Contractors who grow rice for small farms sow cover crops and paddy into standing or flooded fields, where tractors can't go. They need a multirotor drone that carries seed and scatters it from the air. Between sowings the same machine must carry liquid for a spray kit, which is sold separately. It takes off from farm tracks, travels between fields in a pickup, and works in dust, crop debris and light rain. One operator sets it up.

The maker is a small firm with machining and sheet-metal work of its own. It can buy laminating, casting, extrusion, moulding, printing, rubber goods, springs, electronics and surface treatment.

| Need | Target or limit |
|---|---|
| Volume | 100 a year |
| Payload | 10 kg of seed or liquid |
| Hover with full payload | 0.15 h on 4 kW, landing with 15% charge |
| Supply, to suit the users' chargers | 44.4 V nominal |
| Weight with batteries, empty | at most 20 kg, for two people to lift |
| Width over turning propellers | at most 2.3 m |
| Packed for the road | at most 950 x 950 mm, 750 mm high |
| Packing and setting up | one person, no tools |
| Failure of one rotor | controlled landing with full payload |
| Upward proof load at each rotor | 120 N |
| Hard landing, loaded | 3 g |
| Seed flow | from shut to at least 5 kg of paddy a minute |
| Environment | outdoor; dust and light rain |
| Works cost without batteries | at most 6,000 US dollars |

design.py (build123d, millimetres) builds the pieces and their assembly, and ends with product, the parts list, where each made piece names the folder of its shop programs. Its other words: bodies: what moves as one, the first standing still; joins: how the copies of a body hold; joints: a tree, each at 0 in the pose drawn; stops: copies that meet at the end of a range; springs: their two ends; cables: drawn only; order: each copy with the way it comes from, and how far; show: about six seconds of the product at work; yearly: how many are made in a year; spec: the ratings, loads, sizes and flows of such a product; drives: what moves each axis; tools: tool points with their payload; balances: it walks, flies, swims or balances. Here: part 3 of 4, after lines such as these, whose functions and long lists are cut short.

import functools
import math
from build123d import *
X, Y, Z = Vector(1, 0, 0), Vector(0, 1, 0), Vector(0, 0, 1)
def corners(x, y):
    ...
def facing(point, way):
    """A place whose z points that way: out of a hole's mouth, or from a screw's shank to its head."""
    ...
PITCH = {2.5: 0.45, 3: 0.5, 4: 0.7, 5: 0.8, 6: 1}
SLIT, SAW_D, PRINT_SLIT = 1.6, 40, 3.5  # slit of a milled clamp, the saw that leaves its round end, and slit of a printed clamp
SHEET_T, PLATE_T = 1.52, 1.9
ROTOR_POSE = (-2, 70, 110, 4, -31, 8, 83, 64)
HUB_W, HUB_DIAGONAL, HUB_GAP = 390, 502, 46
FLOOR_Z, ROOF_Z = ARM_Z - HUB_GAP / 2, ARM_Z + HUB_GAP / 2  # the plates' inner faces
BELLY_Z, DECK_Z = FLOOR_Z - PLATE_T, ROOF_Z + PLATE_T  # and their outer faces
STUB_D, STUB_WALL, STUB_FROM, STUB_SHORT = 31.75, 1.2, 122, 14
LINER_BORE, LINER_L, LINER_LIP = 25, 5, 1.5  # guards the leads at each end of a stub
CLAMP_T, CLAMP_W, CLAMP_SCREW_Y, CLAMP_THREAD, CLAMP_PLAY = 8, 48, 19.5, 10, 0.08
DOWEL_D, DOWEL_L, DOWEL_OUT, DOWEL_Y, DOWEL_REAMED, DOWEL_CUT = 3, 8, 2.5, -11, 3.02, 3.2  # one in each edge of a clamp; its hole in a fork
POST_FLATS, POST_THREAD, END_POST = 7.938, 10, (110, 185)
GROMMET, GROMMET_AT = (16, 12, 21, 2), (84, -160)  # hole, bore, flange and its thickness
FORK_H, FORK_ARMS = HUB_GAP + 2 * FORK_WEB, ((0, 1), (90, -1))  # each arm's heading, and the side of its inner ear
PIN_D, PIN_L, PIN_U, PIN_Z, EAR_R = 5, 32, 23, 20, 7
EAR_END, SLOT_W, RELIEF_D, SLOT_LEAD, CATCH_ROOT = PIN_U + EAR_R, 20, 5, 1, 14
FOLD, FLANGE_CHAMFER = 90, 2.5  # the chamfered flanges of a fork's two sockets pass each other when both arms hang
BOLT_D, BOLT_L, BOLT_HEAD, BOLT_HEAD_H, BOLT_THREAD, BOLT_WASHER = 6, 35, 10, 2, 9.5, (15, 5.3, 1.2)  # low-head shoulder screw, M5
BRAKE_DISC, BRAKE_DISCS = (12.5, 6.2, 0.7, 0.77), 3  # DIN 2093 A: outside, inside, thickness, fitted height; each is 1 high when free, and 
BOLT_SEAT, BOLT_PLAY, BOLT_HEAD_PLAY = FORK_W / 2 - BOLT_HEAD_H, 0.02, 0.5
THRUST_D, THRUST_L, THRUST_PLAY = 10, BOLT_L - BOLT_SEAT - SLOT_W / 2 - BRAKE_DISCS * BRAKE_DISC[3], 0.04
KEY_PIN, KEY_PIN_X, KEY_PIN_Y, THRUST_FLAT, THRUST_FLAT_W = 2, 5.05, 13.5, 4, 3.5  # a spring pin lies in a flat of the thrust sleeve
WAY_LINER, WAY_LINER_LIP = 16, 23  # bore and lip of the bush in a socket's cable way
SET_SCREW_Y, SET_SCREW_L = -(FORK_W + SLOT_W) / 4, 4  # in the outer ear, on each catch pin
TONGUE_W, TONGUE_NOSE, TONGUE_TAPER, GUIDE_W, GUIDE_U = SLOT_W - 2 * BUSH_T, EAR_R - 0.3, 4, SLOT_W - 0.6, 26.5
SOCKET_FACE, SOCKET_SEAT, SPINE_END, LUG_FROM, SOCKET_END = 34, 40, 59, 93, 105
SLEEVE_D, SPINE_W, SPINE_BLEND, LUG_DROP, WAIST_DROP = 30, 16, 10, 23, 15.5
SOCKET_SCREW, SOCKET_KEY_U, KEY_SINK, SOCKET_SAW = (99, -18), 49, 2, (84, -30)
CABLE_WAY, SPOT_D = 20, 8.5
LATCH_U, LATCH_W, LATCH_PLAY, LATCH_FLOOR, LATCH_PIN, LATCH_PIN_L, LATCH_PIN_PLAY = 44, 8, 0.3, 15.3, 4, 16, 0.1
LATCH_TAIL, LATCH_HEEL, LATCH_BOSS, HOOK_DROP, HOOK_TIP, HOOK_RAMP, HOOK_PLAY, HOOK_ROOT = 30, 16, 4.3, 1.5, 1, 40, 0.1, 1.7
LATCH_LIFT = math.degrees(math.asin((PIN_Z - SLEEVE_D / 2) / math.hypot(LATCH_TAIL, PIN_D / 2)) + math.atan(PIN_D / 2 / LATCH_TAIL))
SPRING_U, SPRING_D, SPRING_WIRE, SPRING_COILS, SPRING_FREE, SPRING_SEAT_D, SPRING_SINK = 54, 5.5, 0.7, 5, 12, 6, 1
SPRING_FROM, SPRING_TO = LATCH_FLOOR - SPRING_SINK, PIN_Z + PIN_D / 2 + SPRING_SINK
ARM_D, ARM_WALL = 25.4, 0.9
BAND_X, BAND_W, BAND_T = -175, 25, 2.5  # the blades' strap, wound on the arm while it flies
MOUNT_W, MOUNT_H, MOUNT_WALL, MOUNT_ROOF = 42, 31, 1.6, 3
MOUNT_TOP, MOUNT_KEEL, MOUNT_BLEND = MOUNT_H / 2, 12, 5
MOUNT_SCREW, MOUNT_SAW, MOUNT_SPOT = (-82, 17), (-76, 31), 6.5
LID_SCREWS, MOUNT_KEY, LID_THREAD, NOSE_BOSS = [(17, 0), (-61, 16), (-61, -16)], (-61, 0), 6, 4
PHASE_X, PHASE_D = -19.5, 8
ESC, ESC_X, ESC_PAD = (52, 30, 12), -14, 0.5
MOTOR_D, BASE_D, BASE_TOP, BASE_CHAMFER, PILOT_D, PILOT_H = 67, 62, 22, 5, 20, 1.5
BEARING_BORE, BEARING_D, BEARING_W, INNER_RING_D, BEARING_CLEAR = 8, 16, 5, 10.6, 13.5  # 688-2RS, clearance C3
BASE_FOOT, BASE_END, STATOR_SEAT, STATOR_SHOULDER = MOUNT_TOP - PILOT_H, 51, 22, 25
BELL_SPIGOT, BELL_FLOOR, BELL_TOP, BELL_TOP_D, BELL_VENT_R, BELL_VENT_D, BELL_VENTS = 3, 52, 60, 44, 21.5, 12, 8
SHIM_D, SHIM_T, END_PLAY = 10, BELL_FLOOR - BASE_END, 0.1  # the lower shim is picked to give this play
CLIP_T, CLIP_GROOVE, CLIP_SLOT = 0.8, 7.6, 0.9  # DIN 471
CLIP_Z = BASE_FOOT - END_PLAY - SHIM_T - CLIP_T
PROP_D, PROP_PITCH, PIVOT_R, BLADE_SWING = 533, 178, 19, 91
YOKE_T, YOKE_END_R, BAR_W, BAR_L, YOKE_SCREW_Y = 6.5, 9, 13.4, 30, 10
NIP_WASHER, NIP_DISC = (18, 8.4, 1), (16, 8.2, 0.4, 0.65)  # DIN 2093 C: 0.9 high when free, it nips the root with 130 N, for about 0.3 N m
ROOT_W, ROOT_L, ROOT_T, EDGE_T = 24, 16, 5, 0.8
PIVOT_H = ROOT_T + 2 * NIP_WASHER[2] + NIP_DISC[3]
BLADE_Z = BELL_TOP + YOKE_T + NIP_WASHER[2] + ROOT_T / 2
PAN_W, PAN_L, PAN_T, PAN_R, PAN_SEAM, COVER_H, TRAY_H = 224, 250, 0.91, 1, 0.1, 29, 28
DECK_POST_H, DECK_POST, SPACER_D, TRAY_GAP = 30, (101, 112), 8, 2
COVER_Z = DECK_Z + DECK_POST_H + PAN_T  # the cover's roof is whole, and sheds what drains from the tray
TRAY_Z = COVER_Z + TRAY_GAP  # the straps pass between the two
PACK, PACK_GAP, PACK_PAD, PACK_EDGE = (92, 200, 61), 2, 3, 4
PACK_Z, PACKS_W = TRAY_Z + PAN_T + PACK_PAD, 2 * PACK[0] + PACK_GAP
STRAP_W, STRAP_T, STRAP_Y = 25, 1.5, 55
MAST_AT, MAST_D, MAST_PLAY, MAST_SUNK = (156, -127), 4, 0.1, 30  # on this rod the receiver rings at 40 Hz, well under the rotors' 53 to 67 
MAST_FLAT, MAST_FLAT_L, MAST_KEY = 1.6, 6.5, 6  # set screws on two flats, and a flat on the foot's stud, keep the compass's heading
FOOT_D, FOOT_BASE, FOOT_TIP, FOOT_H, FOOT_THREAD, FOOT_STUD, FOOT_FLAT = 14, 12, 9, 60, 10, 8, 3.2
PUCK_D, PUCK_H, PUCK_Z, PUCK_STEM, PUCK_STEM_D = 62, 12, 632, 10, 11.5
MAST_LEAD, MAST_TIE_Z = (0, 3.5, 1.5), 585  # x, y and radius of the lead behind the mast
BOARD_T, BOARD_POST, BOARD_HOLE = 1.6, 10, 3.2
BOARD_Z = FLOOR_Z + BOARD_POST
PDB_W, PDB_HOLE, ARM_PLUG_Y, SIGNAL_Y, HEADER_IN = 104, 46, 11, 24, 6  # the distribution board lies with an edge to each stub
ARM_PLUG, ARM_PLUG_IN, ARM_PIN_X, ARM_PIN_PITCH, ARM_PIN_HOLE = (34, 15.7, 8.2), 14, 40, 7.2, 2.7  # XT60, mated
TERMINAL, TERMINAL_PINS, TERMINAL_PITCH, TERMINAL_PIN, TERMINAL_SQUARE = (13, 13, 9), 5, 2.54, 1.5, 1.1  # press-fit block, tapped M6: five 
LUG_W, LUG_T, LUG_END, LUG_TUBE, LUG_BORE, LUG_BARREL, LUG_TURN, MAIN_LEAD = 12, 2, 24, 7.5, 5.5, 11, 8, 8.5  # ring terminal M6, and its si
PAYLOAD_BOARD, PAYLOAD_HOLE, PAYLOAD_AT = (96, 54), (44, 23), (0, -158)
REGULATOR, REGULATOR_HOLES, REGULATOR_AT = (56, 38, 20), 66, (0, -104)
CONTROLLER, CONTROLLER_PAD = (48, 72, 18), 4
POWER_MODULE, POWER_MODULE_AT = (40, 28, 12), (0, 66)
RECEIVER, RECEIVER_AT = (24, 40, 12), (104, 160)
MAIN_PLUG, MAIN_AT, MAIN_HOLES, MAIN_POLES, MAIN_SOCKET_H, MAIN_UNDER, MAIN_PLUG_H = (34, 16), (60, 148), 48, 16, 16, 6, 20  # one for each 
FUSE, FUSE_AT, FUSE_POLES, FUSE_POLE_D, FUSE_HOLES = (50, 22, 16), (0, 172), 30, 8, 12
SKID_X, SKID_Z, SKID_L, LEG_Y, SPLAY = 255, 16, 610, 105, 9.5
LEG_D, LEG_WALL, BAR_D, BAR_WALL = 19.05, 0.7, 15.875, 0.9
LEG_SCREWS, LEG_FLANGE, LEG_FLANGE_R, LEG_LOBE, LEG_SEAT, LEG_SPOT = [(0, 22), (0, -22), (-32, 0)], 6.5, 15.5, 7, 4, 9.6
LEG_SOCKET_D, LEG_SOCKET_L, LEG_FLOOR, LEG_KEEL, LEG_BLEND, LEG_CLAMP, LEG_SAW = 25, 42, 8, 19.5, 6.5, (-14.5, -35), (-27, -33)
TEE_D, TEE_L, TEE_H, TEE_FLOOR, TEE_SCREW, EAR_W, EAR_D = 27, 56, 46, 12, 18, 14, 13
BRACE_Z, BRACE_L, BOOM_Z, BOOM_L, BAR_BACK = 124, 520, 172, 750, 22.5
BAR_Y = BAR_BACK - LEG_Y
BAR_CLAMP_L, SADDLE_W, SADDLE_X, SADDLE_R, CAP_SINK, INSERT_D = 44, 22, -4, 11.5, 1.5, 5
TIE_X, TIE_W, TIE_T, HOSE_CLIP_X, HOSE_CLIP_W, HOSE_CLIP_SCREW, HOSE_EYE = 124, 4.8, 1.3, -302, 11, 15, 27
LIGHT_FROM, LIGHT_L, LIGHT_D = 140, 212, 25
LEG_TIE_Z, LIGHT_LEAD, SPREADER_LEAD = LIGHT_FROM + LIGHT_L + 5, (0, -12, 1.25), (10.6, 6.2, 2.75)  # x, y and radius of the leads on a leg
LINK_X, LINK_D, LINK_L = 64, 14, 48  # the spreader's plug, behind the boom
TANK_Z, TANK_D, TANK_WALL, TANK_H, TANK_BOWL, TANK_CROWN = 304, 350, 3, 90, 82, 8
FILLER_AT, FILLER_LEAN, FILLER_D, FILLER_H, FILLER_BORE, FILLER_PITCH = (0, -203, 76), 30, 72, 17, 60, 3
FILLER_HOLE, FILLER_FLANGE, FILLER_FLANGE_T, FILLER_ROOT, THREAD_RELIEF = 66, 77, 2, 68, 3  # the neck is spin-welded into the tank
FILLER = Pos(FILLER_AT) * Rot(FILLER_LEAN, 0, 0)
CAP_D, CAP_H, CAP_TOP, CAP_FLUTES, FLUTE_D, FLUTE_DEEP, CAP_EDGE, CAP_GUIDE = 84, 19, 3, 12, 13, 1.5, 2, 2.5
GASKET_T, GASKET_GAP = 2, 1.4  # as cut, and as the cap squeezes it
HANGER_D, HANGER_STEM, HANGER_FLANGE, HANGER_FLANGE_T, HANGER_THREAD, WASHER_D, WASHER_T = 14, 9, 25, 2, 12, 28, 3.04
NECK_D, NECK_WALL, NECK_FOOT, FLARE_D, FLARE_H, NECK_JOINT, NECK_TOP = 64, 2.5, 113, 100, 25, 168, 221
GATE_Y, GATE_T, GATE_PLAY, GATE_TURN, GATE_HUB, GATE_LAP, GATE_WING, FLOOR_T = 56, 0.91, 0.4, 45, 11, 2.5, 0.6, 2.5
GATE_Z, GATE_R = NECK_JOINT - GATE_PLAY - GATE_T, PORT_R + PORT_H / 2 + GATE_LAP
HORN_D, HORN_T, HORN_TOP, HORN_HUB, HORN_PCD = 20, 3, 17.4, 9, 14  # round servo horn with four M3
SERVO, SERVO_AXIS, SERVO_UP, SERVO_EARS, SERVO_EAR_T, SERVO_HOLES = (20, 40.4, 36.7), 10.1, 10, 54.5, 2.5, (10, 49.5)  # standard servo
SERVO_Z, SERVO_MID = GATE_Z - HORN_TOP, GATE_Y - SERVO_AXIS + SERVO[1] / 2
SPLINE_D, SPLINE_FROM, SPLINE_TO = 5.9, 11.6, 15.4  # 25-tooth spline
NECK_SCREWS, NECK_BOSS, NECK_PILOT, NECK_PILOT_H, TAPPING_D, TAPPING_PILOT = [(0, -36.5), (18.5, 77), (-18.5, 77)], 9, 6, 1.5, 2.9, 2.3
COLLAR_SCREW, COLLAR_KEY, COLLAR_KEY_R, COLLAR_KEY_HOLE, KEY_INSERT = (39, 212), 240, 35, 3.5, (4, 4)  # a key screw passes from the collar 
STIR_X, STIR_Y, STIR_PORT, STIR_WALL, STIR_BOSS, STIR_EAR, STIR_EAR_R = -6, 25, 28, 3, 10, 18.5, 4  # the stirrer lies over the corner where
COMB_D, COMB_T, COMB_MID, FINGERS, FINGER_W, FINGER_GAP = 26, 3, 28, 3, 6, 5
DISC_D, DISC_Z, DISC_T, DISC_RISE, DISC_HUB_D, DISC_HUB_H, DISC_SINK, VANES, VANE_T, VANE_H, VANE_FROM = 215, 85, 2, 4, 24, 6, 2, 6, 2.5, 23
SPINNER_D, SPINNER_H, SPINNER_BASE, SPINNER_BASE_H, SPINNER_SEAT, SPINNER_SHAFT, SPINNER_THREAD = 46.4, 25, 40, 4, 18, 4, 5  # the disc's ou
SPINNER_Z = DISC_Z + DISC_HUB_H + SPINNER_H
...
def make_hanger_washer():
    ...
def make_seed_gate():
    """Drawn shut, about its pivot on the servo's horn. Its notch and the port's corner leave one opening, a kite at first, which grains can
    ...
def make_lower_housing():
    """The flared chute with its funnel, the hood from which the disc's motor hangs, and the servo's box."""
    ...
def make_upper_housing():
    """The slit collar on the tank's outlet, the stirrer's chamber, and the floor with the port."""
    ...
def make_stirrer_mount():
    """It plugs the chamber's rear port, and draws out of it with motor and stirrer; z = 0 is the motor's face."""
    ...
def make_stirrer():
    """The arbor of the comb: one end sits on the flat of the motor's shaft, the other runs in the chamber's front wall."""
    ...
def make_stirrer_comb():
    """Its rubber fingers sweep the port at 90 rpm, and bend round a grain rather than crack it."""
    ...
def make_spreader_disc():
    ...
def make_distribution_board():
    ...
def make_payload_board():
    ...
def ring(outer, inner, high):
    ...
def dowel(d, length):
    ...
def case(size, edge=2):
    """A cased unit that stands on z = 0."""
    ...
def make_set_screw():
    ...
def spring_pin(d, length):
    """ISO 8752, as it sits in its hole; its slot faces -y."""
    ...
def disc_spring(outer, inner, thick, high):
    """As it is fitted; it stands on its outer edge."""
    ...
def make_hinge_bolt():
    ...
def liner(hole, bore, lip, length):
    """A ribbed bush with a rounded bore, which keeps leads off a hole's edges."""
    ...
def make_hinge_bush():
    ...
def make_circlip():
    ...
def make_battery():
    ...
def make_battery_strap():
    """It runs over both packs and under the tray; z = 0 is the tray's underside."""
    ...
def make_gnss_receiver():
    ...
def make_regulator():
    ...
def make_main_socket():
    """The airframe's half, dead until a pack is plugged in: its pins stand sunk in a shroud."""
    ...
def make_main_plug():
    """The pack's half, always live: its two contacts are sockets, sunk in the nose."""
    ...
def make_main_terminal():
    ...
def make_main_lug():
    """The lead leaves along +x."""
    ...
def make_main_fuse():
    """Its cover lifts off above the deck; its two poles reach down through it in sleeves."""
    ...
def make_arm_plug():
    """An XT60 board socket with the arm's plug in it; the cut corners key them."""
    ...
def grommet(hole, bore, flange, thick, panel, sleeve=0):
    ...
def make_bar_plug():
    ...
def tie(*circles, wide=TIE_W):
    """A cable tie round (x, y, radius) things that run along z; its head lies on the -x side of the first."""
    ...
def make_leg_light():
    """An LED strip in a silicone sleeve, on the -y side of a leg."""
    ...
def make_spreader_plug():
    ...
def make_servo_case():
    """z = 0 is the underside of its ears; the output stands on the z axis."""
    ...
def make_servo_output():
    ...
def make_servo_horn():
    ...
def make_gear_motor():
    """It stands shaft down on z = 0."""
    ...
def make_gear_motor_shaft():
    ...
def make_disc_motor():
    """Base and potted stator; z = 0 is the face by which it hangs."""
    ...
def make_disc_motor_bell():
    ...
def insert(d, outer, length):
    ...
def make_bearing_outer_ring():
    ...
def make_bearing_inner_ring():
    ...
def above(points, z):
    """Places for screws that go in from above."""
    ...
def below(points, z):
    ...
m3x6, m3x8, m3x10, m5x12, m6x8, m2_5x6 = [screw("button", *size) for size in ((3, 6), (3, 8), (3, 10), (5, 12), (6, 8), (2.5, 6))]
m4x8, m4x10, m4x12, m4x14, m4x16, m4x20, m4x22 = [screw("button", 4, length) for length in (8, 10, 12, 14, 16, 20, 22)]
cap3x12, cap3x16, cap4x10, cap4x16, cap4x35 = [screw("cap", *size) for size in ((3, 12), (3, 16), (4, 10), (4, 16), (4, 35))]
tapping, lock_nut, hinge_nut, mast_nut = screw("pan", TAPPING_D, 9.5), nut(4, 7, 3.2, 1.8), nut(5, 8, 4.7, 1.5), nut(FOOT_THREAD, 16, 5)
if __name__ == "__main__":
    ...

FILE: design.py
    panel, post, clamp, clamp_dowel, stub = make_side_panel(), make_hub_post(), make_tube_clamp(), dowel(DOWEL_D, DOWEL_L), make_stub()
    lower_fork, upper_fork, bolt, sleeve = make_lower_fork_plate(), make_upper_fork_plate(), make_hinge_bolt(), make_thrust_sleeve()
    sleeve_pin, brake_spring, hinge_washer = spring_pin(KEY_PIN, 2 * EAR_R), disc_spring(*BRAKE_DISC), ring(*BOLT_WASHER)
    socket, bush, latch, spring, arm_tube = make_arm_socket(), make_hinge_bush(), make_latch(), make_latch_spring(), make_arm_tube()
    pin, latch_pin, mount, lid = dowel(PIN_D, PIN_L), spring_pin(LATCH_PIN, LATCH_PIN_L), make_motor_mount(), make_mount_lid()
    esc, esc_pad, set_screw, band = case(ESC), pad(*ESC[:2], ESC_PAD), make_set_screw(), ring(ARM_D + 2 * BAND_T, ARM_D, BAND_W)
    stub_liner, socket_liner = liner(STUB_D - 2 * STUB_WALL, LINER_BORE, STUB_D - 0.4, LINER_L), liner(CABLE_WAY, WAY_LINER, WAY_LINER_LIP, LINER_L)
    main_socket, main_plug, terminal, lug, leg_circle = make_main_socket(), make_main_plug(), make_main_terminal(), make_main_lug(), (0, 0, LEG_D / 2)
    base, stator, magnets, bell, shaft = make_motor_base(), make_motor_stator(), make_magnet_ring(), make_motor_bell(), make_motor_shaft()
    outer_ring, inner_ring, shim, circlip = make_bearing_outer_ring(), make_bearing_inner_ring(), ring(SHIM_D, BEARING_BORE, SHIM_T), make_circlip()
    yoke, prop_cap, blade_cw, blade_ccw = make_propeller_yoke(), make_propeller_cap(), make_blade_cw(), make_blade_ccw()
    pivot_post, nip_washer, nip_spring = make_pivot_post(), ring(*NIP_WASHER), disc_spring(*NIP_DISC)
    deck_post, tray_spacer, board_post = ring(SPACER_D, 4, DECK_POST_H), ring(SPACER_D, 4.3, TRAY_GAP), ring(6, 3, BOARD_POST)
    hub_grommet, phase_grommet = grommet(*GROMMET, PLATE_T), grommet(PHASE_D, 5.5, 11, 1.5, MOUNT_ROOF, BASE_TOP - MOUNT_TOP)
    battery, strap, arm_plug, leg_socket, leg_tube, tee = make_battery(), make_battery_strap(), make_arm_plug(), make_leg_socket(), make_leg(), make_skid_tee()
    skid, foot, bar_cap, bar_plug, light = make_skid(), make_skid_foot(), make_bar_cap(), make_bar_plug(), make_leg_light()
    bar_insert, bar_tie, hanger, washer = insert(4, INSERT_D, 6), tie((0, 0, BAR_D / 2), (2 * SADDLE_MID, 0, BAR_D / 2)), make_tank_hanger(), make_hanger_washer()
    hub_face, fork_face, cap_top = HUB_GAP / 2 + PLATE_T, FORK_H / 2, BELL_TOP + YOKE_T + PIVOT_H + SHEET_T
    bearings = [motor * Pos(0, 0, z) for motor in MOTORS for z in (BASE_FOOT, BASE_END - BEARING_W)]
    stack = [Pos(0, 0, SLOT_W / 2 + THRUST_L + (k + 0.5) * BRAKE_DISC[3]) * Rot(180 * (k + 1), 0, 0) * Pos(0, 0, -BRAKE_DISC[3] / 2) for k in range(BRAKE_DISCS)]  # in series
    seats = [*[(seat, hub_face) for seat in HUB_SEATS], *[(seat, fork_face) for seat in FORK_SEATS]]
    assembly = Compound(children=[
        Pos(0, 0, BELLY_Z) * make_lower_plate(),  # Lower plate-1
        Pos(0, 0, ROOF_Z) * make_upper_plate(),  # Upper plate-1
        *[place * panel for place in PANELS],  # Side panel
        *[place * post for place in above(POSTS, FLOOR_Z)],  # Hub post
        *[place * m4x10 for place in above(LEG_POSTS + corners(*END_POST), DECK_Z) + below(corners(*END_POST) + HATCH_POSTS, BELLY_Z)],  # Post screw, thread lock
        Pos(*PAYLOAD_AT, DECK_Z) * make_hatch(),  # Hatch-1
        *[place * m4x12 for place in above(HATCH_POSTS, DECK_Z + SHEET_T)],  # Hatch screw, thread lock
        *[seat * clamp for seat, face in seats],  # Tube clamp
        *[seat * facing((0, DOWEL_Y, side * (HUB_GAP / 2 + DOWEL_OUT - DOWEL_L)), side * Z) * clamp_dowel for seat, face in seats for side in (1, -1)],  # Clamp dowel
        *[seat * facing((0, side * CLAMP_SCREW_Y, -face), -Z) * m4x10 for seat, face in seats for side in (1, -1)],  # Lower clamp screw, thread lock
        *[seat * Pos(0, -CLAMP_SCREW_Y, face) * m4x10 for seat, face in seats],  # Upper clamp screw, thread lock
        *[seat * Pos(0, CLAMP_SCREW_Y, face) * cap4x35 for seat, face in seats],  # Long clamp screw, thread lock
        *[place * Pos(STUB_FROM, 0, 0) * ALONG_X * Rot(0, 0, 180) * stub for place in STUBS],  # Stub
        *[place * facing((s, 0, 0), out) * stub_liner for place in STUBS for s, out in ((STUB_FROM, -X), (STUB_FROM + STUB_L, X))],  # Stub liner
        *[seat * facing((0, 0, side * hub_face), side * Z) * m4x12 for side in (1, -1) for seat in HUB_SEATS[0::2]],  # Hub key screw, thread lock
        *[seat * facing((0, 0, side * fork_face), side * Z) * m4x14 for seat in FORK_SEATS[1::2] for side in (1, -1)],  # Fork key screw, thread lock
        *[place * Pos(0, 0, -fork_face) * lower_fork for place in FORKS],  # Lower fork plate
        *[place * Location((0, 0, fork_face), (1, 1, 0), 180) * upper_fork for place in FORKS],  # Upper fork plate
        *[hinge * facing((0, 0, -BOLT_SEAT), -Z) * bolt for hinge in HINGES],  # Hinge bolt
        *[hinge * Pos(0, 0, SLOT_W / 2) * sleeve for hinge in HINGES],  # Thrust sleeve
        *[hinge * Pos(KEY_PIN_X, -EAR_R, KEY_PIN_Y) * Rot(90, 0, 90) * sleeve_pin for hinge in HINGES],  # Sleeve pin
        *[hinge * place * brake_spring for hinge in HINGES for place in stack],  # Hinge spring
        *[hinge * Pos(0, 0, BOLT_L - BOLT_SEAT) * hinge_washer for hinge in HINGES],  # Hinge washer
        *[hinge * Pos(0, 0, BOLT_L - BOLT_SEAT + BOLT_WASHER[2]) * hinge_nut for hinge in HINGES],  # Hinge nut
        *[arm * Pos(PIN_U, -PIN_L / 2, PIN_Z) * ALONG_Y * pin for arm in ARMS],  # Catch pin
        *[arm * Pos(PIN_U, (-1) ** k * SET_SCREW_Y, PIN_Z + PIN_D / 2 + SET_SCREW_L) * set_screw for k, arm in enumerate(ARMS)],  # Pin set screw, thread lock
        *[arm * socket for arm in ARMS],  # Arm socket

        *[arm * facing((SOCKET_FACE, 0, 0), -X) * socket_liner for arm in ARMS],  # Socket liner
        *[arm * facing((PIN_U, side * TONGUE_W / 2, -PIN_Z), side * Y) * bush for arm in ARMS for side in (1, -1)],  # Hinge bush
        *[arm * Pos(LATCH_U, 0, PIN_Z) * latch for arm in ARMS],  # Latch
        *[arm * Pos(LATCH_U, LATCH_PIN_L / 2, PIN_Z) * ALONG_Y * Rot(0, 0, 90) * latch_pin for arm in ARMS],  # Latch pin
        *[arm * Pos(SPRING_U, 0, SPRING_FROM) * spring for arm in ARMS],  # Latch spring
        *[arm * Pos(SOCKET_SEAT, 0, 0) * ALONG_X * arm_tube for arm in ARMS],  # Arm tube
        *[motor * Pos(BAND_X - BAND_W / 2, 0, 0) * ALONG_X * band for motor in MOTORS],  # Blade strap
        *[arm * facing((SOCKET_KEY_U, 0, KEY_SINK - fork_face), -Z) * m4x16 for arm in ARMS],  # Arm key screw, thread lock
        *[arm * facing((SOCKET_SCREW[0], SPINE_W / 2, SOCKET_SCREW[1]), Y) * cap4x16 for arm in ARMS],  # Socket clamp screw, thread lock
        *[motor * mount for motor in MOTORS],  # Motor mount
        *[motor * Pos(*MOUNT_SCREW, MOUNT_KEEL / 2) * cap3x12 for motor in MOTORS],  # Mount clamp screw, thread lock
        *[motor * Pos(0, 0, -MOUNT_TOP - SHEET_T) * lid for motor in MOTORS],  # Mount lid
        *[motor * place * m3x6 for motor in MOTORS for place in below([*LID_SCREWS, MOUNT_KEY], -MOUNT_TOP - SHEET_T)],  # Lid screw, thread lock
        *[motor * Pos(ESC_X, 0, -MOUNT_TOP) * esc_pad for motor in MOTORS],  # Thermal pad
        *[motor * Pos(ESC_X, 0, ESC_PAD - MOUNT_TOP) * esc for motor in MOTORS],  # Speed controller
        *[motor * Pos(PHASE_X, 0, MOUNT_TOP - MOUNT_ROOF) * phase_grommet for motor in MOTORS],  # Phase grommet
        *[motor * base for motor in MOTORS],  # Motor base
        *[motor * place * cap4x10 for motor in MOTORS for place in below(MOTOR_SCREWS, MOUNT_TOP - MOUNT_ROOF)],  # Motor screw, thread lock
        *[motor * stator for motor in MOTORS],  # Motor stator
        *[place * outer_ring for place in bearings],  # Bearing outer ring
        *[place * inner_ring for place in bearings],  # Bearing inner ring
        *[rotor * magnets for rotor in ROTORS],  # Magnet ring
        *[rotor * bell for rotor in ROTORS],  # Motor bell
        *[rotor * shaft for rotor in ROTORS],  # Motor shaft
        *[rotor * Pos(0, 0, z) * shim for rotor in ROTORS for z in (CLIP_Z + CLIP_T, BASE_END)],  # Shim
        *[rotor * Pos(0, 0, CLIP_Z) * circlip for rotor in ROTORS],  # Circlip
        *[rotor * Pos(0, 0, BELL_TOP) * yoke for rotor in ROTORS],  # Propeller yoke
        *[rotor * Pos(0, 0, cap_top - SHEET_T) * prop_cap for rotor in ROTORS],  # Propeller cap
        *[rotor * Pos(0, side * YOKE_SCREW_Y, cap_top) * m4x22 for rotor in ROTORS for side in (1, -1)],  # Yoke screw, thread lock
        *[pivot * Pos(0, 0, BELL_TOP + YOKE_T - BLADE_Z) * pivot_post for pair in PIVOTS for pivot in pair],  # Pivot post
        *[pivot * facing((0, 0, side * ROOT_T / 2), side * Z) * nip_washer for pair in PIVOTS for side in (-1, 1) for pivot in pair],  # Blade washer
        *[pivot * Pos(0, 0, ROOT_T / 2 + NIP_WASHER[2]) * nip_spring for pair in PIVOTS for pivot in pair],  # Blade spring
        *[pivot * Pos(0, 0, cap_top - BLADE_Z) * m4x8 for pair in PIVOTS for pivot in pair],  # Pivot screw, thread lock
        *[pivot * blade_cw for pair in PIVOTS[0::2] for pivot in pair],  # Blade CW
        *[pivot * blade_ccw for pair in PIVOTS[1::2] for pivot in pair],  # Blade CCW
        *[place * deck_post for place in above(corners(*DECK_POST), DECK_Z)],  # Deck post
        *[place * m4x10 for place in below(corners(*DECK_POST), ROOF_Z)],  # Deck screw, thread lock
        Pos(0, 0, DECK_Z) * make_cover_gasket(),  # Cover gasket-1
        Pos(0, 0, COVER_Z) * Rot(0, 180, 0) * make_avionics_cover(),  # Avionics cover-1
        *[place * tray_spacer for place in above(corners(*DECK_POST), COVER_Z)],  # Tray spacer
        *[place * m4x12 for place in above(corners(*DECK_POST), TRAY_Z + PAN_T)],  # Tray screw, thread lock
        Pos(0, 0, TRAY_Z) * make_battery_tray(),  # Battery tray-1
        Pos(0, 0, TRAY_Z + PAN_T) * make_battery_pad(),  # Battery pad-1
        *[Pos(side * (PACK[0] + PACK_GAP) / 2, 0, PACK_Z) * battery for side in (1, -1)],  # Battery
        *[Pos(0, side * STRAP_Y, TRAY_Z) * strap for side in (1, -1)],  # Battery strap
        Pos(*MAST_AT, DECK_Z) * make_mast_foot(),  # Mast foot-1
        facing((*MAST_AT, ROOF_Z), -Z) * mast_nut,  # Mast nut, thread lock-1
        Pos(*MAST_AT, MAST_Z) * make_mast(),  # Mast-1
        Pos(*MAST_AT, MAST_Z + MAST_KEY) * facing((MAST_FLAT + SET_SCREW_L, 0, 0), X) * set_screw,  # Mast set screw, thread lock-1
        Pos(*MAST_AT, PUCK_Z - MAST_KEY) * facing((MAST_FLAT + SET_SCREW_L, 0, 0), X) * set_screw,  # Receiver set screw, nylon patch-1
        Pos(*MAST_AT, MAST_TIE_Z) * tie((0, 0, MAST_D / 2), MAST_LEAD, wide=2.5),  # Mast tie-1
        Pos(*MAST_AT, PUCK_Z) * make_gnss_receiver(),  # GNSS receiver-1
        Pos(0, 0, DECK_Z) * make_controller_pad(),  # Controller pad-1
        Pos(0, 0, DECK_Z + CONTROLLER_PAD) * case(CONTROLLER, 4),  # Flight controller-1
        Pos(*POWER_MODULE_AT, DECK_Z) * case(POWER_MODULE),  # Power module-1
        Pos(*RECEIVER_AT, DECK_Z) * case(RECEIVER),  # Radio receiver-1
        *[place * main_socket for place in above(MAINS, DECK_Z)],  # Main socket
        *[place * main_plug for place in above(MAINS, DECK_Z + MAIN_SOCKET_H)],  # Main plug
        Pos(*FUSE_AT, DECK_Z) * make_main_fuse(),  # Main fuse-1
        *[place * board_post for place in above(BOARD_POSTS, FLOOR_Z)],  # Board post
        *[place * m3x6 for place in below(BOARD_POSTS, BELLY_Z) + above(BOARD_POSTS, BOARD_Z + BOARD_T)],  # Board screw, thread lock
        *[place * m3x6 for place in below(REGULATOR_SCREWS, BELLY_Z) + below(DECK_UNIT_SCREWS, ROOF_Z)],  # Unit screw, thread lock
        PDB * make_distribution_board(),  # Distribution board-1
        *[place * terminal for place in TERMINALS],  # Main terminal
        *[place * lug for place in LUGS],  # Main lug
        *[place * Pos(0, 0, LUG_T) * m6x8 for place in LUGS],  # Lug screw, thread lock
        *[PDB * Rot(0, 0, 90 * k) * Pos(PDB_W / 2 - ARM_PLUG_IN, side * ARM_PLUG_Y, BOARD_T) * arm_plug for k in range(4) for side in (-1, 1)],  # Arm plug
        Pos(*PAYLOAD_AT, BOARD_Z) * make_payload_board(),  # Payload board-1
        Pos(*REGULATOR_AT, FLOOR_Z) * make_regulator(),  # Payload regulator-1
        *[place * hub_grommet for place in above(GROMMETS, BELLY_Z)],  # Grommet
        *[top * leg_socket for top in LEG_TOPS],  # Leg socket
        *[place * m4x14 for place in below(LEG_POSTS, BELLY_Z - LEG_SEAT)],  # Leg socket screw, thread lock
        *[top * facing((LEG_CLAMP[0], SPINE_W / 2, LEG_CLAMP[1]), Y) * cap4x16 for top in LEG_TOPS],  # Leg clamp screw, thread lock
        *[leg * Pos(0, 0, TEE_FLOOR) * leg_tube for leg in LEGS],  # Leg
        *[leg * tee for leg in LEGS],  # Skid tee
        *[place * Pos(0, 0, -SKID_L / 2) * skid for place in SKIDS],  # Skid
        *[place * Rot(turn, 0, 0) * Pos(0, 0, SKID_L / 2) * foot for place in SKIDS for turn in (0, 180)],  # Skid foot
        *[ear * Pos(0, 0, EAR_W / 2) * m4x20 for ear in EARS],  # Ear screw
        *[ear * facing((0, 0, -EAR_W / 2), -Z) * lock_nut for ear in EARS],  # Lock nut
        BAR_CLAMPS[0] * make_bar_clamp_right(),  # Bar clamp right-1
        BAR_CLAMPS[1] * make_bar_clamp_left(),  # Bar clamp left-1
        *[place * facing((0, -SLIT / 2, SADDLE_MID), Y) * bar_insert for place in SADDLES],  # Insert
        *[place * bar_cap for place in SADDLES],  # Bar cap
        *[place * facing((0, SADDLE_R - CAP_SINK, SADDLE_MID), Y) * cap4x16 for place in SADDLES],  # Bar cap screw, thread lock
        Pos(-BOOM_L / 2, BAR_Y, BOOM_Z) * ALONG_X * make_boom(),  # Boom-1
        Pos(-BRACE_L / 2, BAR_Y, BRACE_Z) * ALONG_X * make_brace(),  # Brace-1
        *[facing((side * length / 2, BAR_Y, z), side * X) * bar_plug for length, z in ((BOOM_L, BOOM_Z), (BRACE_L, BRACE_Z)) for side in (1, -1)],  # Bar plug
        *[Pos(side * TIE_X, BAR_Y, BRACE_Z) * Rot(0, -90, 0) * bar_tie for side in (1, -1)],  # Bar tie
        HOSE_CLIP * make_hose_clip(),  # Hose clip-1
        FRONT_LEGS[0] * Pos(0, 0, LIGHT_FROM) * light,  # Right leg light-1
        FRONT_LEGS[1] * Rot(0, 0, 180) * Pos(0, 0, LIGHT_FROM) * light,  # Left leg light-1
        FRONT_LEGS[0] * Pos(0, 0, LEG_TIE_Z) * tie(leg_circle, LIGHT_LEAD, leg_circle, SPREADER_LEAD),  # Right leg tie-1
        FRONT_LEGS[1] * Pos(0, 0, LEG_TIE_Z) * Rot(180, 0, 0) * tie(leg_circle, LIGHT_LEAD),  # Left leg tie-1
        LINK * make_spreader_plug(),  # Spreader plug-1
        LINK * Rot(90, -90, 0) * tie((0, 0, LINK_D / 2), ((BAR_D + LINK_D) / 2, 0, BAR_D / 2)),  # Plug tie-1
        TANK * make_tank(),  # Tank-1
        TANK * FILLER * make_filler_neck(),  # Filler neck-1
        TANK * FILLER * Pos(0, 0, FILLER_H + GASKET_GAP) * make_tank_cap(),  # Tank cap-1
        TANK * FILLER * Pos(0, 0, FILLER_H + GASKET_GAP - GASKET_T) * make_cap_gasket(),  # Cap gasket-1
        TANK * FILLER * Pos(0, 0, FILLER_H + GASKET_GAP) * make_cap_valve(),  # Cap valve-1
        *[place * hanger for place in above(HANGERS, TANK_Z)],  # Tank hanger
        *[place * washer for place in below(HANGERS, TANK_Z)],  # Hanger washer
        *[place * m5x12 for place in above(HANGERS, FLOOR_Z) + below(HANGERS, TANK_Z - WASHER_T)],  # Hanger screw, thread lock
        Pos(0, 0, 0) * make_upper_housing(),  # Upper housing-1
        Pos(0, 0, 0) * make_lower_housing(),  # Lower housing-1
        KEY_SEAT * insert(3, *KEY_INSERT),  # Collar insert-1
        KEY_SEAT * m3x10,  # Collar key screw, thread lock-1
        *[place * tapping for place in above(SERVO_SCREWS, SERVO_Z + SERVO_EAR_T) + above(NECK_SCREWS, NECK_JOINT + FLOOR_T + NECK_PILOT_H) + [STIR * ear for ear in above(STIR_EARS, STIR_BOSS + STIR_WALL)]],  # Housing screw
        SERVO_SEAT * make_servo_case(),  # Gate servo-1
        SERVO_SEAT * make_servo_output(),  # Servo output-1
        SERVO_SEAT * make_servo_horn(),  # Servo horn-1
        Pos(0, GATE_Y, GATE_Z) * make_seed_gate(),  # Seed gate-1
        *[SERVO_SEAT * place * m3x6 for place in above([(0, 0)], HORN_TOP) + above(HORN_SCREWS, HORN_TOP + GATE_T)],  # Horn screw, thread lock
        STIR * make_stirrer_mount(),  # Stirrer mount-1
        STIR * make_gear_motor(),  # Stirrer motor-1
        STIR * make_gear_motor_shaft(),  # Stirrer motor shaft-1
        *[STIR * place * m2_5x6 for place in below(GEAR_MOTOR_SCREWS, -STIR_WALL)],  # Stirrer motor screw, thread lock
        STIR * make_stirrer(),  # Stirrer-1
        STIR * Pos(0, COMB_T / 2, -COMB_MID) * Rot(90, 0, 0) * make_stirrer_comb(),  # Stirrer comb-1
        SPINNER * make_disc_motor(),  # Disc motor-1
        SPINNER * make_disc_motor_bell(),  # Disc motor bell-1
        *[SPINNER * place * cap3x16 for place in above(SPINNER_SCREWS, HOOD_FLOOR)],  # Disc motor screw, thread lock
        facing((*DISC_ESC_AT, SHELF_Z), -Z) * case(DISC_ESC, 1),  # Disc controller-1
        Pos(0, 0, 0) * make_spreader_disc(),  # Spreader disc-1
        *[place * m3x8 for place in below(DISC_SCREWS, DISC_Z + DISC_SINK)],  # Disc screw, thread lock
    ])


# ---- Words for the product
def of(piece, k=0, each=1):
    """The names of the k-th set of copies."""
    return [f"{piece}-{k * each + n + 1}" for n in range(each)]


def locked(piece, k=0, each=1):
    return of(f"{piece}, thread lock", k, each)


def pairs(firsts, seconds, join):
    return [[a, b, join] for a in firsts for b in seconds]


def spot(place, *point):
    return [round(v, 3) for v in (place * Pos(*point)).position]


def way(place, direction):
    return [round(v, 6) for v in (place * Pos(direction)).position - place.position]


def put(copies, direction=Z, travel=30, place=Pos(0, 0, 0)):
    return {"put": copies, "from": way(place, direction), "travel": travel}


def tied(copies):
    return {"put": copies, "in_place": "tied"}


def group(name, first, *steps):
    return {"group": name, "steps": [{"put": first}, *steps]}


def made(piece, material, finish, **more):
    return {piece: {"folder": piece.lower().replace(" ", "_"), "material": material, "finish": finish, **more}}


def bought(piece, name, grams, finish="black plastic", material="PA6", **more):
    return {piece: {"bought": name, "grams": grams, "finish": finish, "material": material, **more}}


def nuts(d, points, z0, z1):
    return [{"male": False, "d": d, "pitch": PITCH[d], "from": [x, y, z0], "to": [x, y, z1]} for x, y in points]


def thread(male, d, pitch, place, z0, z1):
    return [{"male": male, "d": d, "pitch": pitch, "from": spot(place, 0, 0, z0), "to": spot(place, 0, 0, z1)}]


def blades(k):
    return of("Blade CCW" if k % 2 else "Blade CW", k // 2, 2)


def bearing(k):
    return of("Bearing outer ring", k) + of("Bearing inner ring", k)


ALLOY, STRONG_ALLOY, FORMING_ALLOY, BLACK, HERE = "aluminium 6061-T6", "aluminium 7075-T6", "aluminium 5052-H32", "black anodised", Pos(0, 0, 0)
MOTOR_KIT = "frameless outrunner motor 60 x 12, 12 slots, 14 poles, N42SH magnets, 150 rpm/V, 44.4 V, 30 A"
SERVO_NAME, GEAR_MOTOR_NAME = "hobby servo standard 60 g, digital, 180 deg, 2 N m, sealed, with potentiometer", "planetary gear motor 22 mm, 12 V, 90 rpm, 0.25 N m, sealed, with suppression capacitors"
SPINNER_NAME = "sealed brushless outrunner motor 46 x 25, 370 rpm/V, 12 V, 16 A, potted"
EIGHT, TANK_FINISH = range(8), "#d2bcb8 plastic"
FASTENER = {"material": "stainless steel 304", "finish": "blackened steel"}  # A2-70, black oxide

PIECES = {}
for name in ("Lower plate", "Upper plate", "Stub", "Arm tube", "Mast", "Leg", "Skid"):
    PIECES |= made(name, STRONG_ALLOY, BLACK)
for name in ("Side panel", "Hatch", "Hub post", "Tube clamp", "Arm socket", "Motor mount", "Mount lid", "Motor base", "Motor bell",
             "Lower fork plate", "Upper fork plate", "Propeller yoke", "Leg socket", "Boom", "Brace", "Tank hanger"):
    PIECES |= made(name, ALLOY, BLACK)
for name in ("Avionics cover", "Battery tray"):
    PIECES |= made(name, FORMING_ALLOY, BLACK)
for name in ("Motor shaft", "Pivot post", "Thrust sleeve"):
    PIECES |= made(name, "stainless steel 303", "stainless steel")
for name in ("Blade CW", "Blade CCW"):
    PIECES |= made(name, "PA6-GF30", "#2b2a26 plastic")
for name in ("Battery pad", "Controller pad", "Skid foot", "Cap gasket", "Cover gasket"):  # closed-cell EPDM
    PIECES |= made(name, "foam", "black foam")
for name in ("Skid tee", "Bar clamp right", "Bar clamp left", "Bar cap", "Hose clip"):
    PIECES |= made(name, "PA12", "black plastic")
for name in ("Upper housing", "Lower housing", "Stirrer mount", "Stirrer"):
    PIECES |= made(name, "PA12", "#a8a4a6 plastic")
for name in ("Distribution board", "Payload board"):
    PIECES |= made(name, "FR4", "green plastic")
for names, size in {("Pivot screw",): "ISO7380 M4x8", ("Post screw", "Lower clamp screw", "Upper clamp screw", "Deck screw"): "ISO7380 M4x10", ("Hub key screw", "Hatch screw", "Tray screw"): "ISO7380 M4x12",
                    ("Fork key screw", "Leg socket screw"): "ISO7380 M4x14", ("Arm key screw",): "ISO7380 M4x16", ("Yoke screw",): "ISO7380 M4x22", ("Hanger screw",): "ISO7380 M5x12", ("Lug screw",): "ISO7380 M6x8",
                    ("Stirrer motor screw",): "ISO7380 M2.5x6", ("Lid screw", "Board screw", "Unit screw", "Horn screw"): "ISO7380 M3x6", ("Disc screw",): "ISO7380 M3x8", ("Collar key screw",): "ISO7380 M3x10",
                    ("Mount clamp screw",): "ISO4762 M3x12", ("Disc motor screw",): "ISO4762 M3x16", ("Motor screw",): "ISO4762 M4x10", ("Socket clamp screw", "Leg clamp screw", "Bar cap screw"): "ISO4762 M4x16",
                    ("Long clamp screw",): "ISO4762 M4x35", ("Pin set screw", "Mast set screw"): "ISO4026 M3x4", ("Mast nut",): "ISO4035 M10x1"}.items():
    PIECES |= {f"{name}, thread lock": {"bought": size, **FASTENER} for name in names}
for name, size in {"Ear screw": "ISO7380 M4x20", "Lock nut": "ISO10511 M4", "Hinge nut": "ISO7040 M5", "Clamp dowel": "ISO2338 3x8", "Housing screw": "TAPPING 2.9x9.5"}.items():
    PIECES[name] = {"bought": size, **FASTENER}
for name in ("Bar tie", "Plug tie", "Right leg tie", "Left leg tie"):
    PIECES |= bought(name, "cable tie 4.8 x 200, nylon, 220 N", 1.45, flexible=True)
PIECES |= {
    "Insert": {"bought": "INSERT M4x6"}, "Collar insert": {"bought": "INSERT M3x4"}, "Bearing outer ring": {"bought": "BEARING 688"}, "Bearing inner ring": {"bought": "BEARING 688"},
    "Receiver set screw, nylon patch": {"bought": "ISO4026 M3x4", **FASTENER},  # liquid thread lock would crack the receiver's case
    **made("Latch", STRONG_ALLOY, BLACK),
    **made("Seed gate", "stainless steel 304", "stainless steel"),
    **made("Latch spring", "stainless steel 304", "stainless steel"),
    **made("Mast foot", ALLOY, BLACK, threads=thread(True, FOOT_THREAD, 1, HERE, -1.5, -FOOT_STUD)
           + thread(False, 3, PITCH[3], facing((0, 0, FOOT_H - MAST_SUNK + MAST_KEY), X), (MAST_D + MAST_PLAY) / 2, MAST_FLAT + SET_SCREW_L)),
    **made("Hanger washer", ALLOY, "aluminium"),
    **made("Propeller cap", ALLOY, "aluminium"),
    **made("Stirrer comb", "rubber EPDM", "black rubber"),
    **made("Spreader disc", "PA12", "#c4667a plastic"),
    **made("Tank", "HDPE", TANK_FINISH),
    **made("Filler neck", "HDPE", TANK_FINISH, threads=thread(True, FILLER_D, FILLER_PITCH, HERE, FILLER_FLANGE_T + THREAD_RELIEF, FILLER_H)),
    **made("Tank cap", "HDPE", "white plastic", threads=thread(False, FILLER_D, FILLER_PITCH, HERE, CAP_TOP - CAP_H + CAP_GUIDE, -THREAD_RELIEF)),
    **bought("Hinge bush", "flanged plain bush 6 x 8 x 8, flange 12, plastic", 0.35, "dark grey plastic"),
    **bought("Hinge bolt", "low-head shoulder screw 6 x 35, M5, head 10 x 2, stainless", 10.3, "stainless steel", "stainless steel 304", threads=thread(True, 5, PITCH[5], HERE, -BOLT_L, -BOLT_L - BOLT_THREAD)),
    **bought("Hinge spring", "disc spring DIN 2093 A, 12.5 x 6.2 x 0.7, 660 N, stainless", 0.51, "stainless steel", "stainless spring steel 301"),
    **bought("Hinge washer", "large washer DIN 9021 M5, 15 x 1.2, stainless", 1.46, "stainless steel", "stainless steel 304"),
    **bought("Sleeve pin", "slotted spring pin ISO 8752 2 x 14, heavy duty, stainless", 0.2, "stainless steel", "stainless spring steel 301"),
    **bought("Catch pin", "hardened dowel pin 5 m6 x 32, stainless C1, ISO 8734", 4.9, "stainless steel", "stainless steel 420"),
    **bought("Socket liner", "ribbed cable bush for a 20 mm hole, bore 16", 0.9),
    **bought("Blade strap", "hook-and-loop strap 25 x 400", 4, "#b8bcbc fabric", "fabric", flexible=True),
    **bought("Mast tie", "cable tie 2.5 x 100, nylon, 80 N", 0.25, flexible=True),
    **bought("Latch pin", "slotted spring pin ISO 8752 4 x 16, heavy duty, 11.24 kN", 0.933, "oiled spring steel", "spring steel"),
    **bought("Stub liner", "ribbed cable bush for tube dia. 32 x 1.2, bore 25", 1.5),
    **bought("Thermal pad", "thermal pad 52 x 30 x 0.5, 3 W/mK, adhesive on both sides", 2, "grey rubber", "silicone"),
    **bought("Speed controller", "brushless speed controller 40 A, 12 cells, 44.4 V, sensorless, potted", 36, BLACK, ALLOY),
    **bought("Motor stator", MOTOR_KIT, 132, "copper", "electrical steel M270-35A"),
    **bought("Magnet ring", MOTOR_KIT, 73, "blackened steel", "mild steel S235"),
    **bought("Shim", "shim ring 8 x 10 x 1, stainless", 0.22, "stainless steel", "stainless steel 304"),
    **bought("Circlip", "shaft circlip DIN 471 8 x 0.8, groove 7.6 x 0.9", 0.235, "blackened steel", "spring steel", flexible=True),
    **bought("Blade washer", "plastic washer 8.4 x 18 x 1, nylon", 0.23, "white plastic"),
    **bought("Blade spring", "disc spring DIN 2093 C, 16 x 8.2 x 0.4, 154 N, stainless", 0.47, "stainless steel", "stainless spring steel 301"),
    **bought("Tray spacer", "aluminium round spacer M4 x 2, plain, outside 8", 0.19, BLACK, ALLOY),
    **bought("Deck post", "aluminium round spacer M4 x 30, threaded, outside 8", 3.24, BLACK, ALLOY, threads=nuts(4, [(0, 0)], 0, DECK_POST_H)),
    **bought("Board post", "aluminium round spacer M3 x 10, threaded, outside 6", 0.6, "aluminium", ALLOY, threads=nuts(3, [(0, 0)], 0, BOARD_POST)),
    **bought("Battery", "lithium polymer battery 22.2 V 16 Ah, 15C, with protection board and thermistor", 1900, "#343a48 plastic", "PVC"),
    **bought("Battery strap", "hook-and-loop battery strap 25 x 600", 14, "black fabric", "fabric", flexible=True),
    **bought("GNSS receiver", "GNSS receiver with compass, 5 V 0.5 W", 42, "dark grey plastic", "ASA",
             threads=thread(False, 3, PITCH[3], facing((0, 0, -MAST_KEY), X), (MAST_D + MAST_PLAY) / 2, PUCK_STEM_D / 2)),
    **bought("Flight controller", "flight controller with gyroscopes, accelerometers and barometer, 12 outputs, 5 V 3 W", 66, BLACK, ALLOY),
    **bought("Power module", "power module 15 to 60 V in, 5 V 3 A out, with voltage sensing", 32, BLACK, ALLOY),
    **bought("Radio receiver", "radio receiver 2.4 GHz, nine channels, 5 V", 14, material="ASA"),
    **bought("Payload regulator", "regulator 15 to 60 V in, 12 V 15 A out, potted", 84, BLACK, ALLOY, threads=nuts(3, [(x, 0) for x, y in REGULATOR_SCREWS], 0, 5)),
    **bought("Main socket", "keyed anti-spark panel socket, two shrouded 8 mm pins, 60 V 200 A", 24, threads=nuts(3, [(side * MAIN_HOLES / 2, 0) for side in (1, -1)], 0, 5)),
    **bought("Main fuse", "bolt-down fuse 150 A 58 V in a covered panel holder", 42, threads=nuts(3, [(side * FUSE_HOLES / 2, 0) for side in (1, -1)], 0, 6)),
    **bought("Main plug", "keyed anti-spark plug, two sunk 8 mm sockets, 60 V 200 A", 26),
    **bought("Main terminal", "press-fit board terminal, 25 pins, tapped M6, 250 A", 12, "tin", "brass C360", threads=nuts(6, [(0, 0)], 0.5, TERMINAL[2])),
    **bought("Main lug", "bare ring terminal 16 mm2, M6", 4.9, "tin", "copper"),
    **bought("Arm plug", "XT60 board socket with its plug, 60 V 30 A", 7, "yellow plastic"),
    **bought("Grommet", "rubber grommet for a 16 mm hole, 16 x 12, 2 mm panel", 1.44, "black rubber", "rubber EPDM", flexible=True),
    **bought("Phase grommet", "rubber sleeve grommet for an 8 mm hole, 8 x 5.5, 3 mm panel", 0.8, "black rubber", "rubber EPDM", flexible=True),
    **bought("Bar plug", "tube end plug for tube dia. 16 x 1", 1, material="HDPE"),
    **bought("Cap valve", "rubber umbrella valve 16, for a 4 mm hole in a 3 mm wall", 0.36, "black rubber", "rubber EPDM", flexible=True),
    **bought("Right leg light", "LED strip 12 V 3 W, blue, in a self-adhesive silicone sleeve", 24, "#8f80f0 plastic", "silicone"),
    **bought("Left leg light", "LED strip 12 V 3 W, red, in a self-adhesive silicone sleeve", 24, "#e0705a plastic", "silicone"),
    **bought("Spreader plug", "sealed, keyed in-line plug and socket, seven pins, 10 A", 16),
    **bought("Gate servo", SERVO_NAME, 58.8),
    **bought("Servo output", SERVO_NAME, 1.2, "brass", "brass C360", threads=nuts(3, [(0, 0)], SPLINE_TO - 4.8, SPLINE_TO)),
    **bought("Servo horn", "round servo horn 20 mm, spline of 25 teeth, four M3 on 14", 2.6, "aluminium", ALLOY, threads=nuts(3, HORN_SCREWS, HORN_TOP - HORN_T, HORN_TOP)),
    **bought("Stirrer motor", GEAR_MOTOR_NAME, 80.5, "zinc steel", "mild steel S235", threads=nuts(2.5, GEAR_MOTOR_SCREWS, 0, 4)),
    **bought("Stirrer motor shaft", GEAR_MOTOR_NAME, 2, "steel", "steel C45"),

    **bought("Disc motor", SPINNER_NAME, 66, BLACK, ALLOY, threads=nuts(3, SPINNER_SCREWS, -SPINNER_THREAD, 0)),
    **bought("Disc motor bell", SPINNER_NAME, 52, BLACK, ALLOY, threads=nuts(3, DISC_SCREWS, -SPINNER_H, SPINNER_THREAD - SPINNER_H)),
    **bought("Disc controller", "brushless speed controller 20 A, 12 V, with governor, supply limited to 6 A, stall cut-out, potted", 9),
}

BODIES, JOINS, JOINTS, STOPS, SPRINGS, DRIVES = {"frame": ["Lower plate-1"]}, [], [], [], [], []
# A folded arm clears the floor when its propeller is turned across it
ACROSS = [(180 + heading - pose) % 180 - 90 for heading, pose in zip(HEADING, ROTOR_POSE)]
for k, (arm, motor) in enumerate(zip(ARMS, MOTORS)):
    n = k + 1
    BODIES[f"arm {n}"] = [*[f"{piece}-{n}" for piece in ("Arm socket", "Socket liner", "Latch pin", "Arm tube", "Blade strap", "Motor mount", "Mount lid", "Thermal pad", "Speed controller", "Phase grommet", "Motor base", "Motor stator")],
                          *of("Hinge bush", k, 2), *of("Bearing outer ring", k, 2), *locked("Arm key screw", k), *locked("Socket clamp screw", k), *locked("Mount clamp screw", k),
                          *locked("Lid screw", k, 4), *locked("Motor screw", k, 4)]
    BODIES[f"latch {n}"] = of("Latch", k)
    BODIES[f"rotor {n}"] = [*[f"{piece}-{n}" for piece in ("Motor bell", "Magnet ring", "Motor shaft", "Circlip", "Propeller yoke", "Propeller cap")],
                            *of("Shim", k, 2), *of("Bearing inner ring", k, 2), *of("Pivot post", k, 2), *of("Blade washer", k, 4), *of("Blade spring", k, 2),
                            *locked("Yoke screw", k, 2), *locked("Pivot screw", k, 2)]
    JOINS += [*pairs(of("Sleeve pin", k), of("Lower fork plate", k // 2), "press"), *pairs(of("Catch pin", k), of("Upper fork plate", k // 2), "press"),
              *pairs(of("Hinge bush", k, 2) + of("Latch pin", k) + of("Socket liner", k), of("Arm socket", k), "press"), *pairs(of("Arm tube", k), of("Arm socket", k) + of("Motor mount", k), "clamp"),
              *pairs(of("Thermal pad", k), of("Mount lid", k) + of("Speed controller", k), "glue"), *pairs(of("Bearing outer ring", k, 2), of("Motor base", k), "press"),
              *pairs(of("Motor stator", k), of("Motor base", k), "glue"), *pairs(of("Magnet ring", k), of("Motor bell", k), "glue"),
              *pairs(of("Motor bell", k), of("Motor shaft", k), "press"), *pairs(of("Pivot post", k, 2), of("Propeller yoke", k), "press"), *pairs(of("Blade strap", k), of("Arm tube", k), "tie"),
              *pairs(of("Bearing inner ring", k, 2), of("Motor shaft", k), "press"),  # a push fit, which lets the bell be drawn off
              *pairs(of("Arm plug", k), ["Distribution board-1"], "solder")]  # only the socket half is soldered; the arm's half pulls out of it
    JOINTS += [{"name": f"fold {n}", "type": "hinge", "on": "frame", "moves": f"arm {n}", "at": spot(arm, PIN_U, 0, -PIN_Z), "axis": way(arm, Y), "range": [0, FOLD],
                "after": {f"latch {n}": LATCH_LIFT, f"rotor {n}": ACROSS[k]}, "holds_by": [f"Latch-{n}", f"Catch pin-{n}"]},
               {"name": f"latch {n}", "type": "hinge", "on": f"arm {n}", "moves": f"latch {n}", "at": spot(arm, LATCH_U, 0, PIN_Z), "axis": way(arm, Y), "range": [0, LATCH_LIFT]},
               {"name": f"rotor {n}", "type": "hinge", "on": f"arm {n}", "moves": f"rotor {n}", "at": spot(motor, 0, 0, BASE_END), "axis": [0, 0, 1]}]
    STOPS += [{"joint": f"fold {n}", "at": 0, "between": of("Arm socket", k) + of("Upper fork plate", k // 2)}, {"joint": f"fold {n}", "at": FOLD, "between": of("Arm socket", k) + of("Lower fork plate", k // 2)},
              {"joint": f"latch {n}", "at": 0, "between": of("Latch", k) + of("Catch pin", k)}, {"joint": f"latch {n}", "at": LATCH_LIFT, "between": of("Latch", k) + of("Arm socket", k)}]
    SPRINGS += [{"copy": f"Latch spring-{n}", "from": [f"arm {n}", spot(arm, SPRING_U, 0, SPRING_FROM)], "to": [f"latch {n}", spot(arm, SPRING_U, 0, SPRING_TO)]}]
    DRIVES += [{"joint": f"rotor {n}", "by": [f"Motor stator-{n}", f"Magnet ring-{n}"], "rated": 1, "peak": 1.6, "speed": 5400 * 6}]  # 16 A and 25 A in the windings; loaded hover takes 0.9 N m at about 4000 rpm
    for letter, copy, pivot, washer in zip("ab", blades(k), PIVOTS[k], of("Blade washer", 2 * k + 1, 2)):
        name = f"blade {n}{letter}"
        BODIES[name] = [copy]
        JOINTS += [{"name": name, "type": "hinge", "on": f"rotor {n}", "moves": name, "at": spot(pivot, 0, 0, 0), "axis": [0, 0, 1], "range": [-BLADE_SWING, BLADE_SWING],
                    "holds_by": [washer, copy]}]
        STOPS += [{"joint": name, "at": side * BLADE_SWING, "between": [copy, f"Propeller yoke-{n}"]} for side in (1, -1)]
BODIES |= {"gate": ["Seed gate-1", "Servo horn-1", "Servo output-1", *locked("Horn screw", 0, 5)], "stirrer": ["Stirrer-1", "Stirrer comb-1", "Stirrer motor shaft-1"],
           "disc": ["Spreader disc-1", "Disc motor bell-1", *locked("Disc screw", 0, 4)], "cap": ["Tank cap-1", "Cap gasket-1", "Cap valve-1"]}
JOINTS += [{"name": "gate", "type": "hinge", "on": "frame", "moves": "gate", "at": [0, GATE_Y, GATE_Z], "axis": [0, 0, 1], "range": [0, GATE_TURN]},
           {"name": "stirrer", "type": "hinge", "on": "frame", "moves": "stirrer", "at": spot(STIR, 0, 0, 0), "axis": [0, 1, 0]},
           {"name": "disc", "type": "hinge", "on": "frame", "moves": "disc", "at": [0, 0, SPINNER_Z], "axis": [0, 0, 1]},
           {"name": "cap", "type": "screw", "on": "frame", "moves": "cap", "at": spot(TANK * FILLER, 0, 0, FILLER_H), "axis": way(FILLER, Z), "pitch": FILLER_PITCH, "range": [0, 1460], "comes_out": True}]
DRIVES += [{"joint": "gate", "by": ["Gate servo-1", "Servo output-1"], "rated": 0.65, "peak": 1.65, "speed": 290},
           {"joint": "stirrer", "by": ["Stirrer motor-1", "Stirrer motor shaft-1"], "rated": 0.25, "peak": 0.5, "speed": 90 * 6},
           {"joint": "disc", "by": ["Disc motor-1", "Disc motor bell-1"], "rated": 0.2, "peak": 0.4, "speed": 1100 * 6}]  # 8 A and 16 A in the windings
for k in range(16):
    JOINS += pairs(of("Clamp dowel", k, 2), of("Tube clamp", k), "press")
for k in range(4):
    JOINS += [*pairs(of("Tube clamp", k, 2) + of("Tube clamp", k + 4, 2), of("Stub", k), "clamp"), *pairs(of("Leg", k), of("Leg socket", k) + of("Skid tee", k), "clamp"),
              *pairs(of("Skid tee", k), of("Skid", k // 2), "clamp"), *pairs(of("Skid foot", k), of("Skid", k // 2), "glue"), *pairs(of("Stub liner", k, 2), of("Stub", k), "press"),
              *pairs(of("Bar plug", k), ["Brace-1" if k // 2 else "Boom-1"], "press"), *pairs(of("Side panel", k), ["Lower plate-1"], "glue")]
JOINS += [["Bar clamp right-1", "Leg-1", "clamp"], ["Bar clamp left-1", "Leg-4", "clamp"], *pairs(["Bar clamp right-1", "Bar clamp left-1"], ["Boom-1", "Brace-1"], "clamp"), ["Hose clip-1", "Boom-1", "clamp"],
          *pairs(of("Bar tie", 0, 2), ["Boom-1", "Brace-1"], "tie"), *pairs(["Plug tie-1"], ["Boom-1", "Spreader plug-1"], "tie"), ["Right leg tie-1", "Leg-1", "tie"], ["Left leg tie-1", "Leg-4", "tie"],
          ["Right leg light-1", "Leg-1", "glue"], ["Left leg light-1", "Leg-4", "glue"], ["Mast tie-1", "Mast-1", "tie"], ["Battery pad-1", "Battery tray-1", "glue"], ["Cover gasket-1", "Upper plate-1", "glue"],
          ["Cap gasket-1", "Tank cap-1", "press"], ["Filler neck-1", "Tank-1", "weld"], ["Upper housing-1", "Tank-1", "clamp"], ["Stirrer comb-1", "Stirrer-1", "glue"], ["Disc controller-1", "Lower housing-1", "glue"],
          *pairs(of("Main terminal", 0, 2), ["Distribution board-1"], "press"),
          *pairs(["Controller pad-1", "Power module-1", "Radio receiver-1"], ["Upper plate-1"], "glue"), ["Flight controller-1", "Controller pad-1", "glue"],  # double-sided tape
          ["Insert-1", "Bar clamp right-1", "press"], ["Insert-2", "Bar clamp left-1", "press"], ["Collar insert-1", "Upper housing-1", "press"],  # knurled, and set hot
          *pairs(of("Battery strap", 0, 2), of("Battery", 0, 2), "tie"),  # shut by hooks and loops
          ["Main plug-1", "Main socket-1", "press"], ["Main plug-2", "Main socket-2", "press"],  # sprung contacts, pulled apart by hand
          ["Servo horn-1", "Servo output-1", "press"]]  # it slides on a spline, and its screw keeps it


def arm_steps(k):
    """One folding arm with its motor, built on the bench."""
    arm, n = ARMS[k], k + 1
    return [group(f"bell {n}", of("Motor bell", k), put(of("Motor shaft", k), Z, 60), put(of("Magnet ring", k), -Z)),
            group(f"motor {n}", of("Motor base", k), put(bearing(2 * k), -Z), put(bearing(2 * k + 1)), put(of("Motor stator", k)), put(of("Shim", 2 * k + 1)),
                  put([f"@bell {n}"], Z, 60), put(of("Shim", 2 * k), -Z), put(of("Circlip", k), -Z)),
            group(f"lid {n}", of("Mount lid", k), put(of("Thermal pad", k)), put(of("Speed controller", k))),
            group(f"arm {n}", of("Arm socket", k), put([f"Hinge bush-{2 * k + 1}"], Y, 20, arm), put([f"Hinge bush-{2 * k + 2}"], -Y, 20, arm), put(of("Socket liner", k), -X, 30, arm),
                  put(of("Latch spring", k)), put(of("Latch", k)),
                  put(of("Latch pin", k), Y, 30, arm), put(of("Arm tube", k), X, 80, arm), put(locked("Arm key screw", k), -Z), put(locked("Socket clamp screw", k), Y, 30, arm),
                  put(of("Motor mount", k), X, 50, arm), put(of("Phase grommet", k)), put([f"@motor {n}"]), put(locked("Motor screw", k, 4), -Z, 40), put([f"@lid {n}"], -Z), put(locked("Lid screw", k, 4), -Z),
                  put(locked("Mount clamp screw", k)))]


def hinge_steps(k):
    """The arm is brought in high, so that its hook drops over the catch pin. Bolt and nut alone hold it: it comes off with two hand tools."""
    hinge, lift = HINGES[k], PIN_D / 2 + HOOK_DROP + 0.6
    return [{"put": [f"@arm {k + 1}"], "path": [[0, 0, lift], way(ARMS[k], 30 * X)]}, put(of("Hinge bolt", k), -Z, 60, hinge),
            *[put([copy], Z, 20, hinge) for copy in of("Hinge spring", k, BRAKE_DISCS) + of("Hinge washer", k) + of("Hinge nut", k)]]


def propeller_steps(k):
    """These come last, when the motors have been run bare."""
    return [group(f"yoke {k + 1}", of("Propeller yoke", k), put(of("Pivot post", k, 2))), put([f"@yoke {k + 1}"]), put(of("Blade washer", 2 * k, 2)), put(blades(k)), put(of("Blade washer", 2 * k + 1, 2)),
            put(of("Blade spring", k, 2)), put(of("Propeller cap", k)), put(locked("Yoke screw", k, 2) + locked("Pivot screw", k, 2))]


def post_steps(posts, screws):
    """One arm holds a post by its flats while the other drives its screw."""
    return [step for post, screw in zip(posts, screws) for step in (put([post]), put([screw], -Z))]


def ear_steps(*ears):
    return [put(of(piece, k), side * Z, 30, EARS[k]) for k in ears for piece, side in (("Ear screw", 1), ("Lock nut", -1))]


def stub_steps(k):
    """One stub with its fork. Sleeve pins and catch pins go into the bare plates under a press."""
    (upper_key, lower_key), ears, n = locked("Fork key screw", k, 2), (2 * k, 2 * k + 1), k + 1
    return [group(f"tube {n}", of("Stub", k), put(of("Stub liner", 2 * k), -X, 20, STUBS[k]), put(of("Stub liner", 2 * k + 1), X, 20, STUBS[k])),
            group(f"hinges {n}", of("Lower fork plate", k), *[put(of("Thrust sleeve", ear), Z, 20, HINGES[ear]) for ear in ears], put(of("Sleeve pin", k, 2))),
            group(f"catches {n}", of("Upper fork plate", k), *[put(of("Catch pin", ear), Z, 40, HINGES[ear]) for ear in ears], put(locked("Pin set screw", k, 2))),
            group(f"stub {n}", [f"@hinges {n}"], put([f"@clamp {2 * k + 9}", f"@clamp {2 * k + 10}"], Z, 60), put(locked("Lower clamp screw", k + 4, 4), -Z), put([f"@tube {n}"], -X, 80, STUBS[k]), put([lower_key], -Z),
                  put([f"@catches {n}"]), put([upper_key, *locked("Upper clamp screw", k + 4, 2), *locked("Long clamp screw", k + 4, 2)], Z, 45))]


def gear_steps(k):
    """One skid with its tees and feet."""
    return group(f"skid {k + 1}", of("Skid", k), *[put([copy], side * Y, SKID_L / 2, LEGS[2 * k]) for piece in ("Skid tee", "Skid foot")
                                                   for copy, side in zip(of(piece, k, 2), (-1, 1) if piece == "Skid tee" or k else (1, -1))])


HOUSING_SCREWS, HUB_POSTS = of("Housing screw", 0, 9), of("Hub post", 0, 20)
ORDER = [
    *[group(f"clamp {k + 1}", of("Tube clamp", k), put(of("Clamp dowel", 2 * k)), put(of("Clamp dowel", 2 * k + 1), -Z)) for k in range(16)],
    *[step for k in EIGHT for step in arm_steps(k)], *[step for k in range(4) for step in stub_steps(k)], *[gear_steps(k) for k in range(2)],
    group("power board", ["Distribution board-1"], put(of("Main terminal", 0, 2)), put(of("Arm plug", 0, 8))),
    group("deck", ["Upper plate-1"], *post_steps(of("Deck post", 0, 4), locked("Deck screw", 0, 4)), put(["Mast foot-1", "Main fuse-1", *of("Main socket", 0, 2)]),
          put(locked("Mast nut") + locked("Unit screw", 0, 8)[2:], -Z), put(["Controller pad-1", "Power module-1", "Radio receiver-1", "Cover gasket-1"]), put(["Flight controller-1"])),
    group("servo", ["Gate servo-1", "Servo output-1"]), group("disc motor", ["Disc motor-1", "Disc motor bell-1"]), group("comb", ["Stirrer-1"], put(["Stirrer comb-1"], X)),
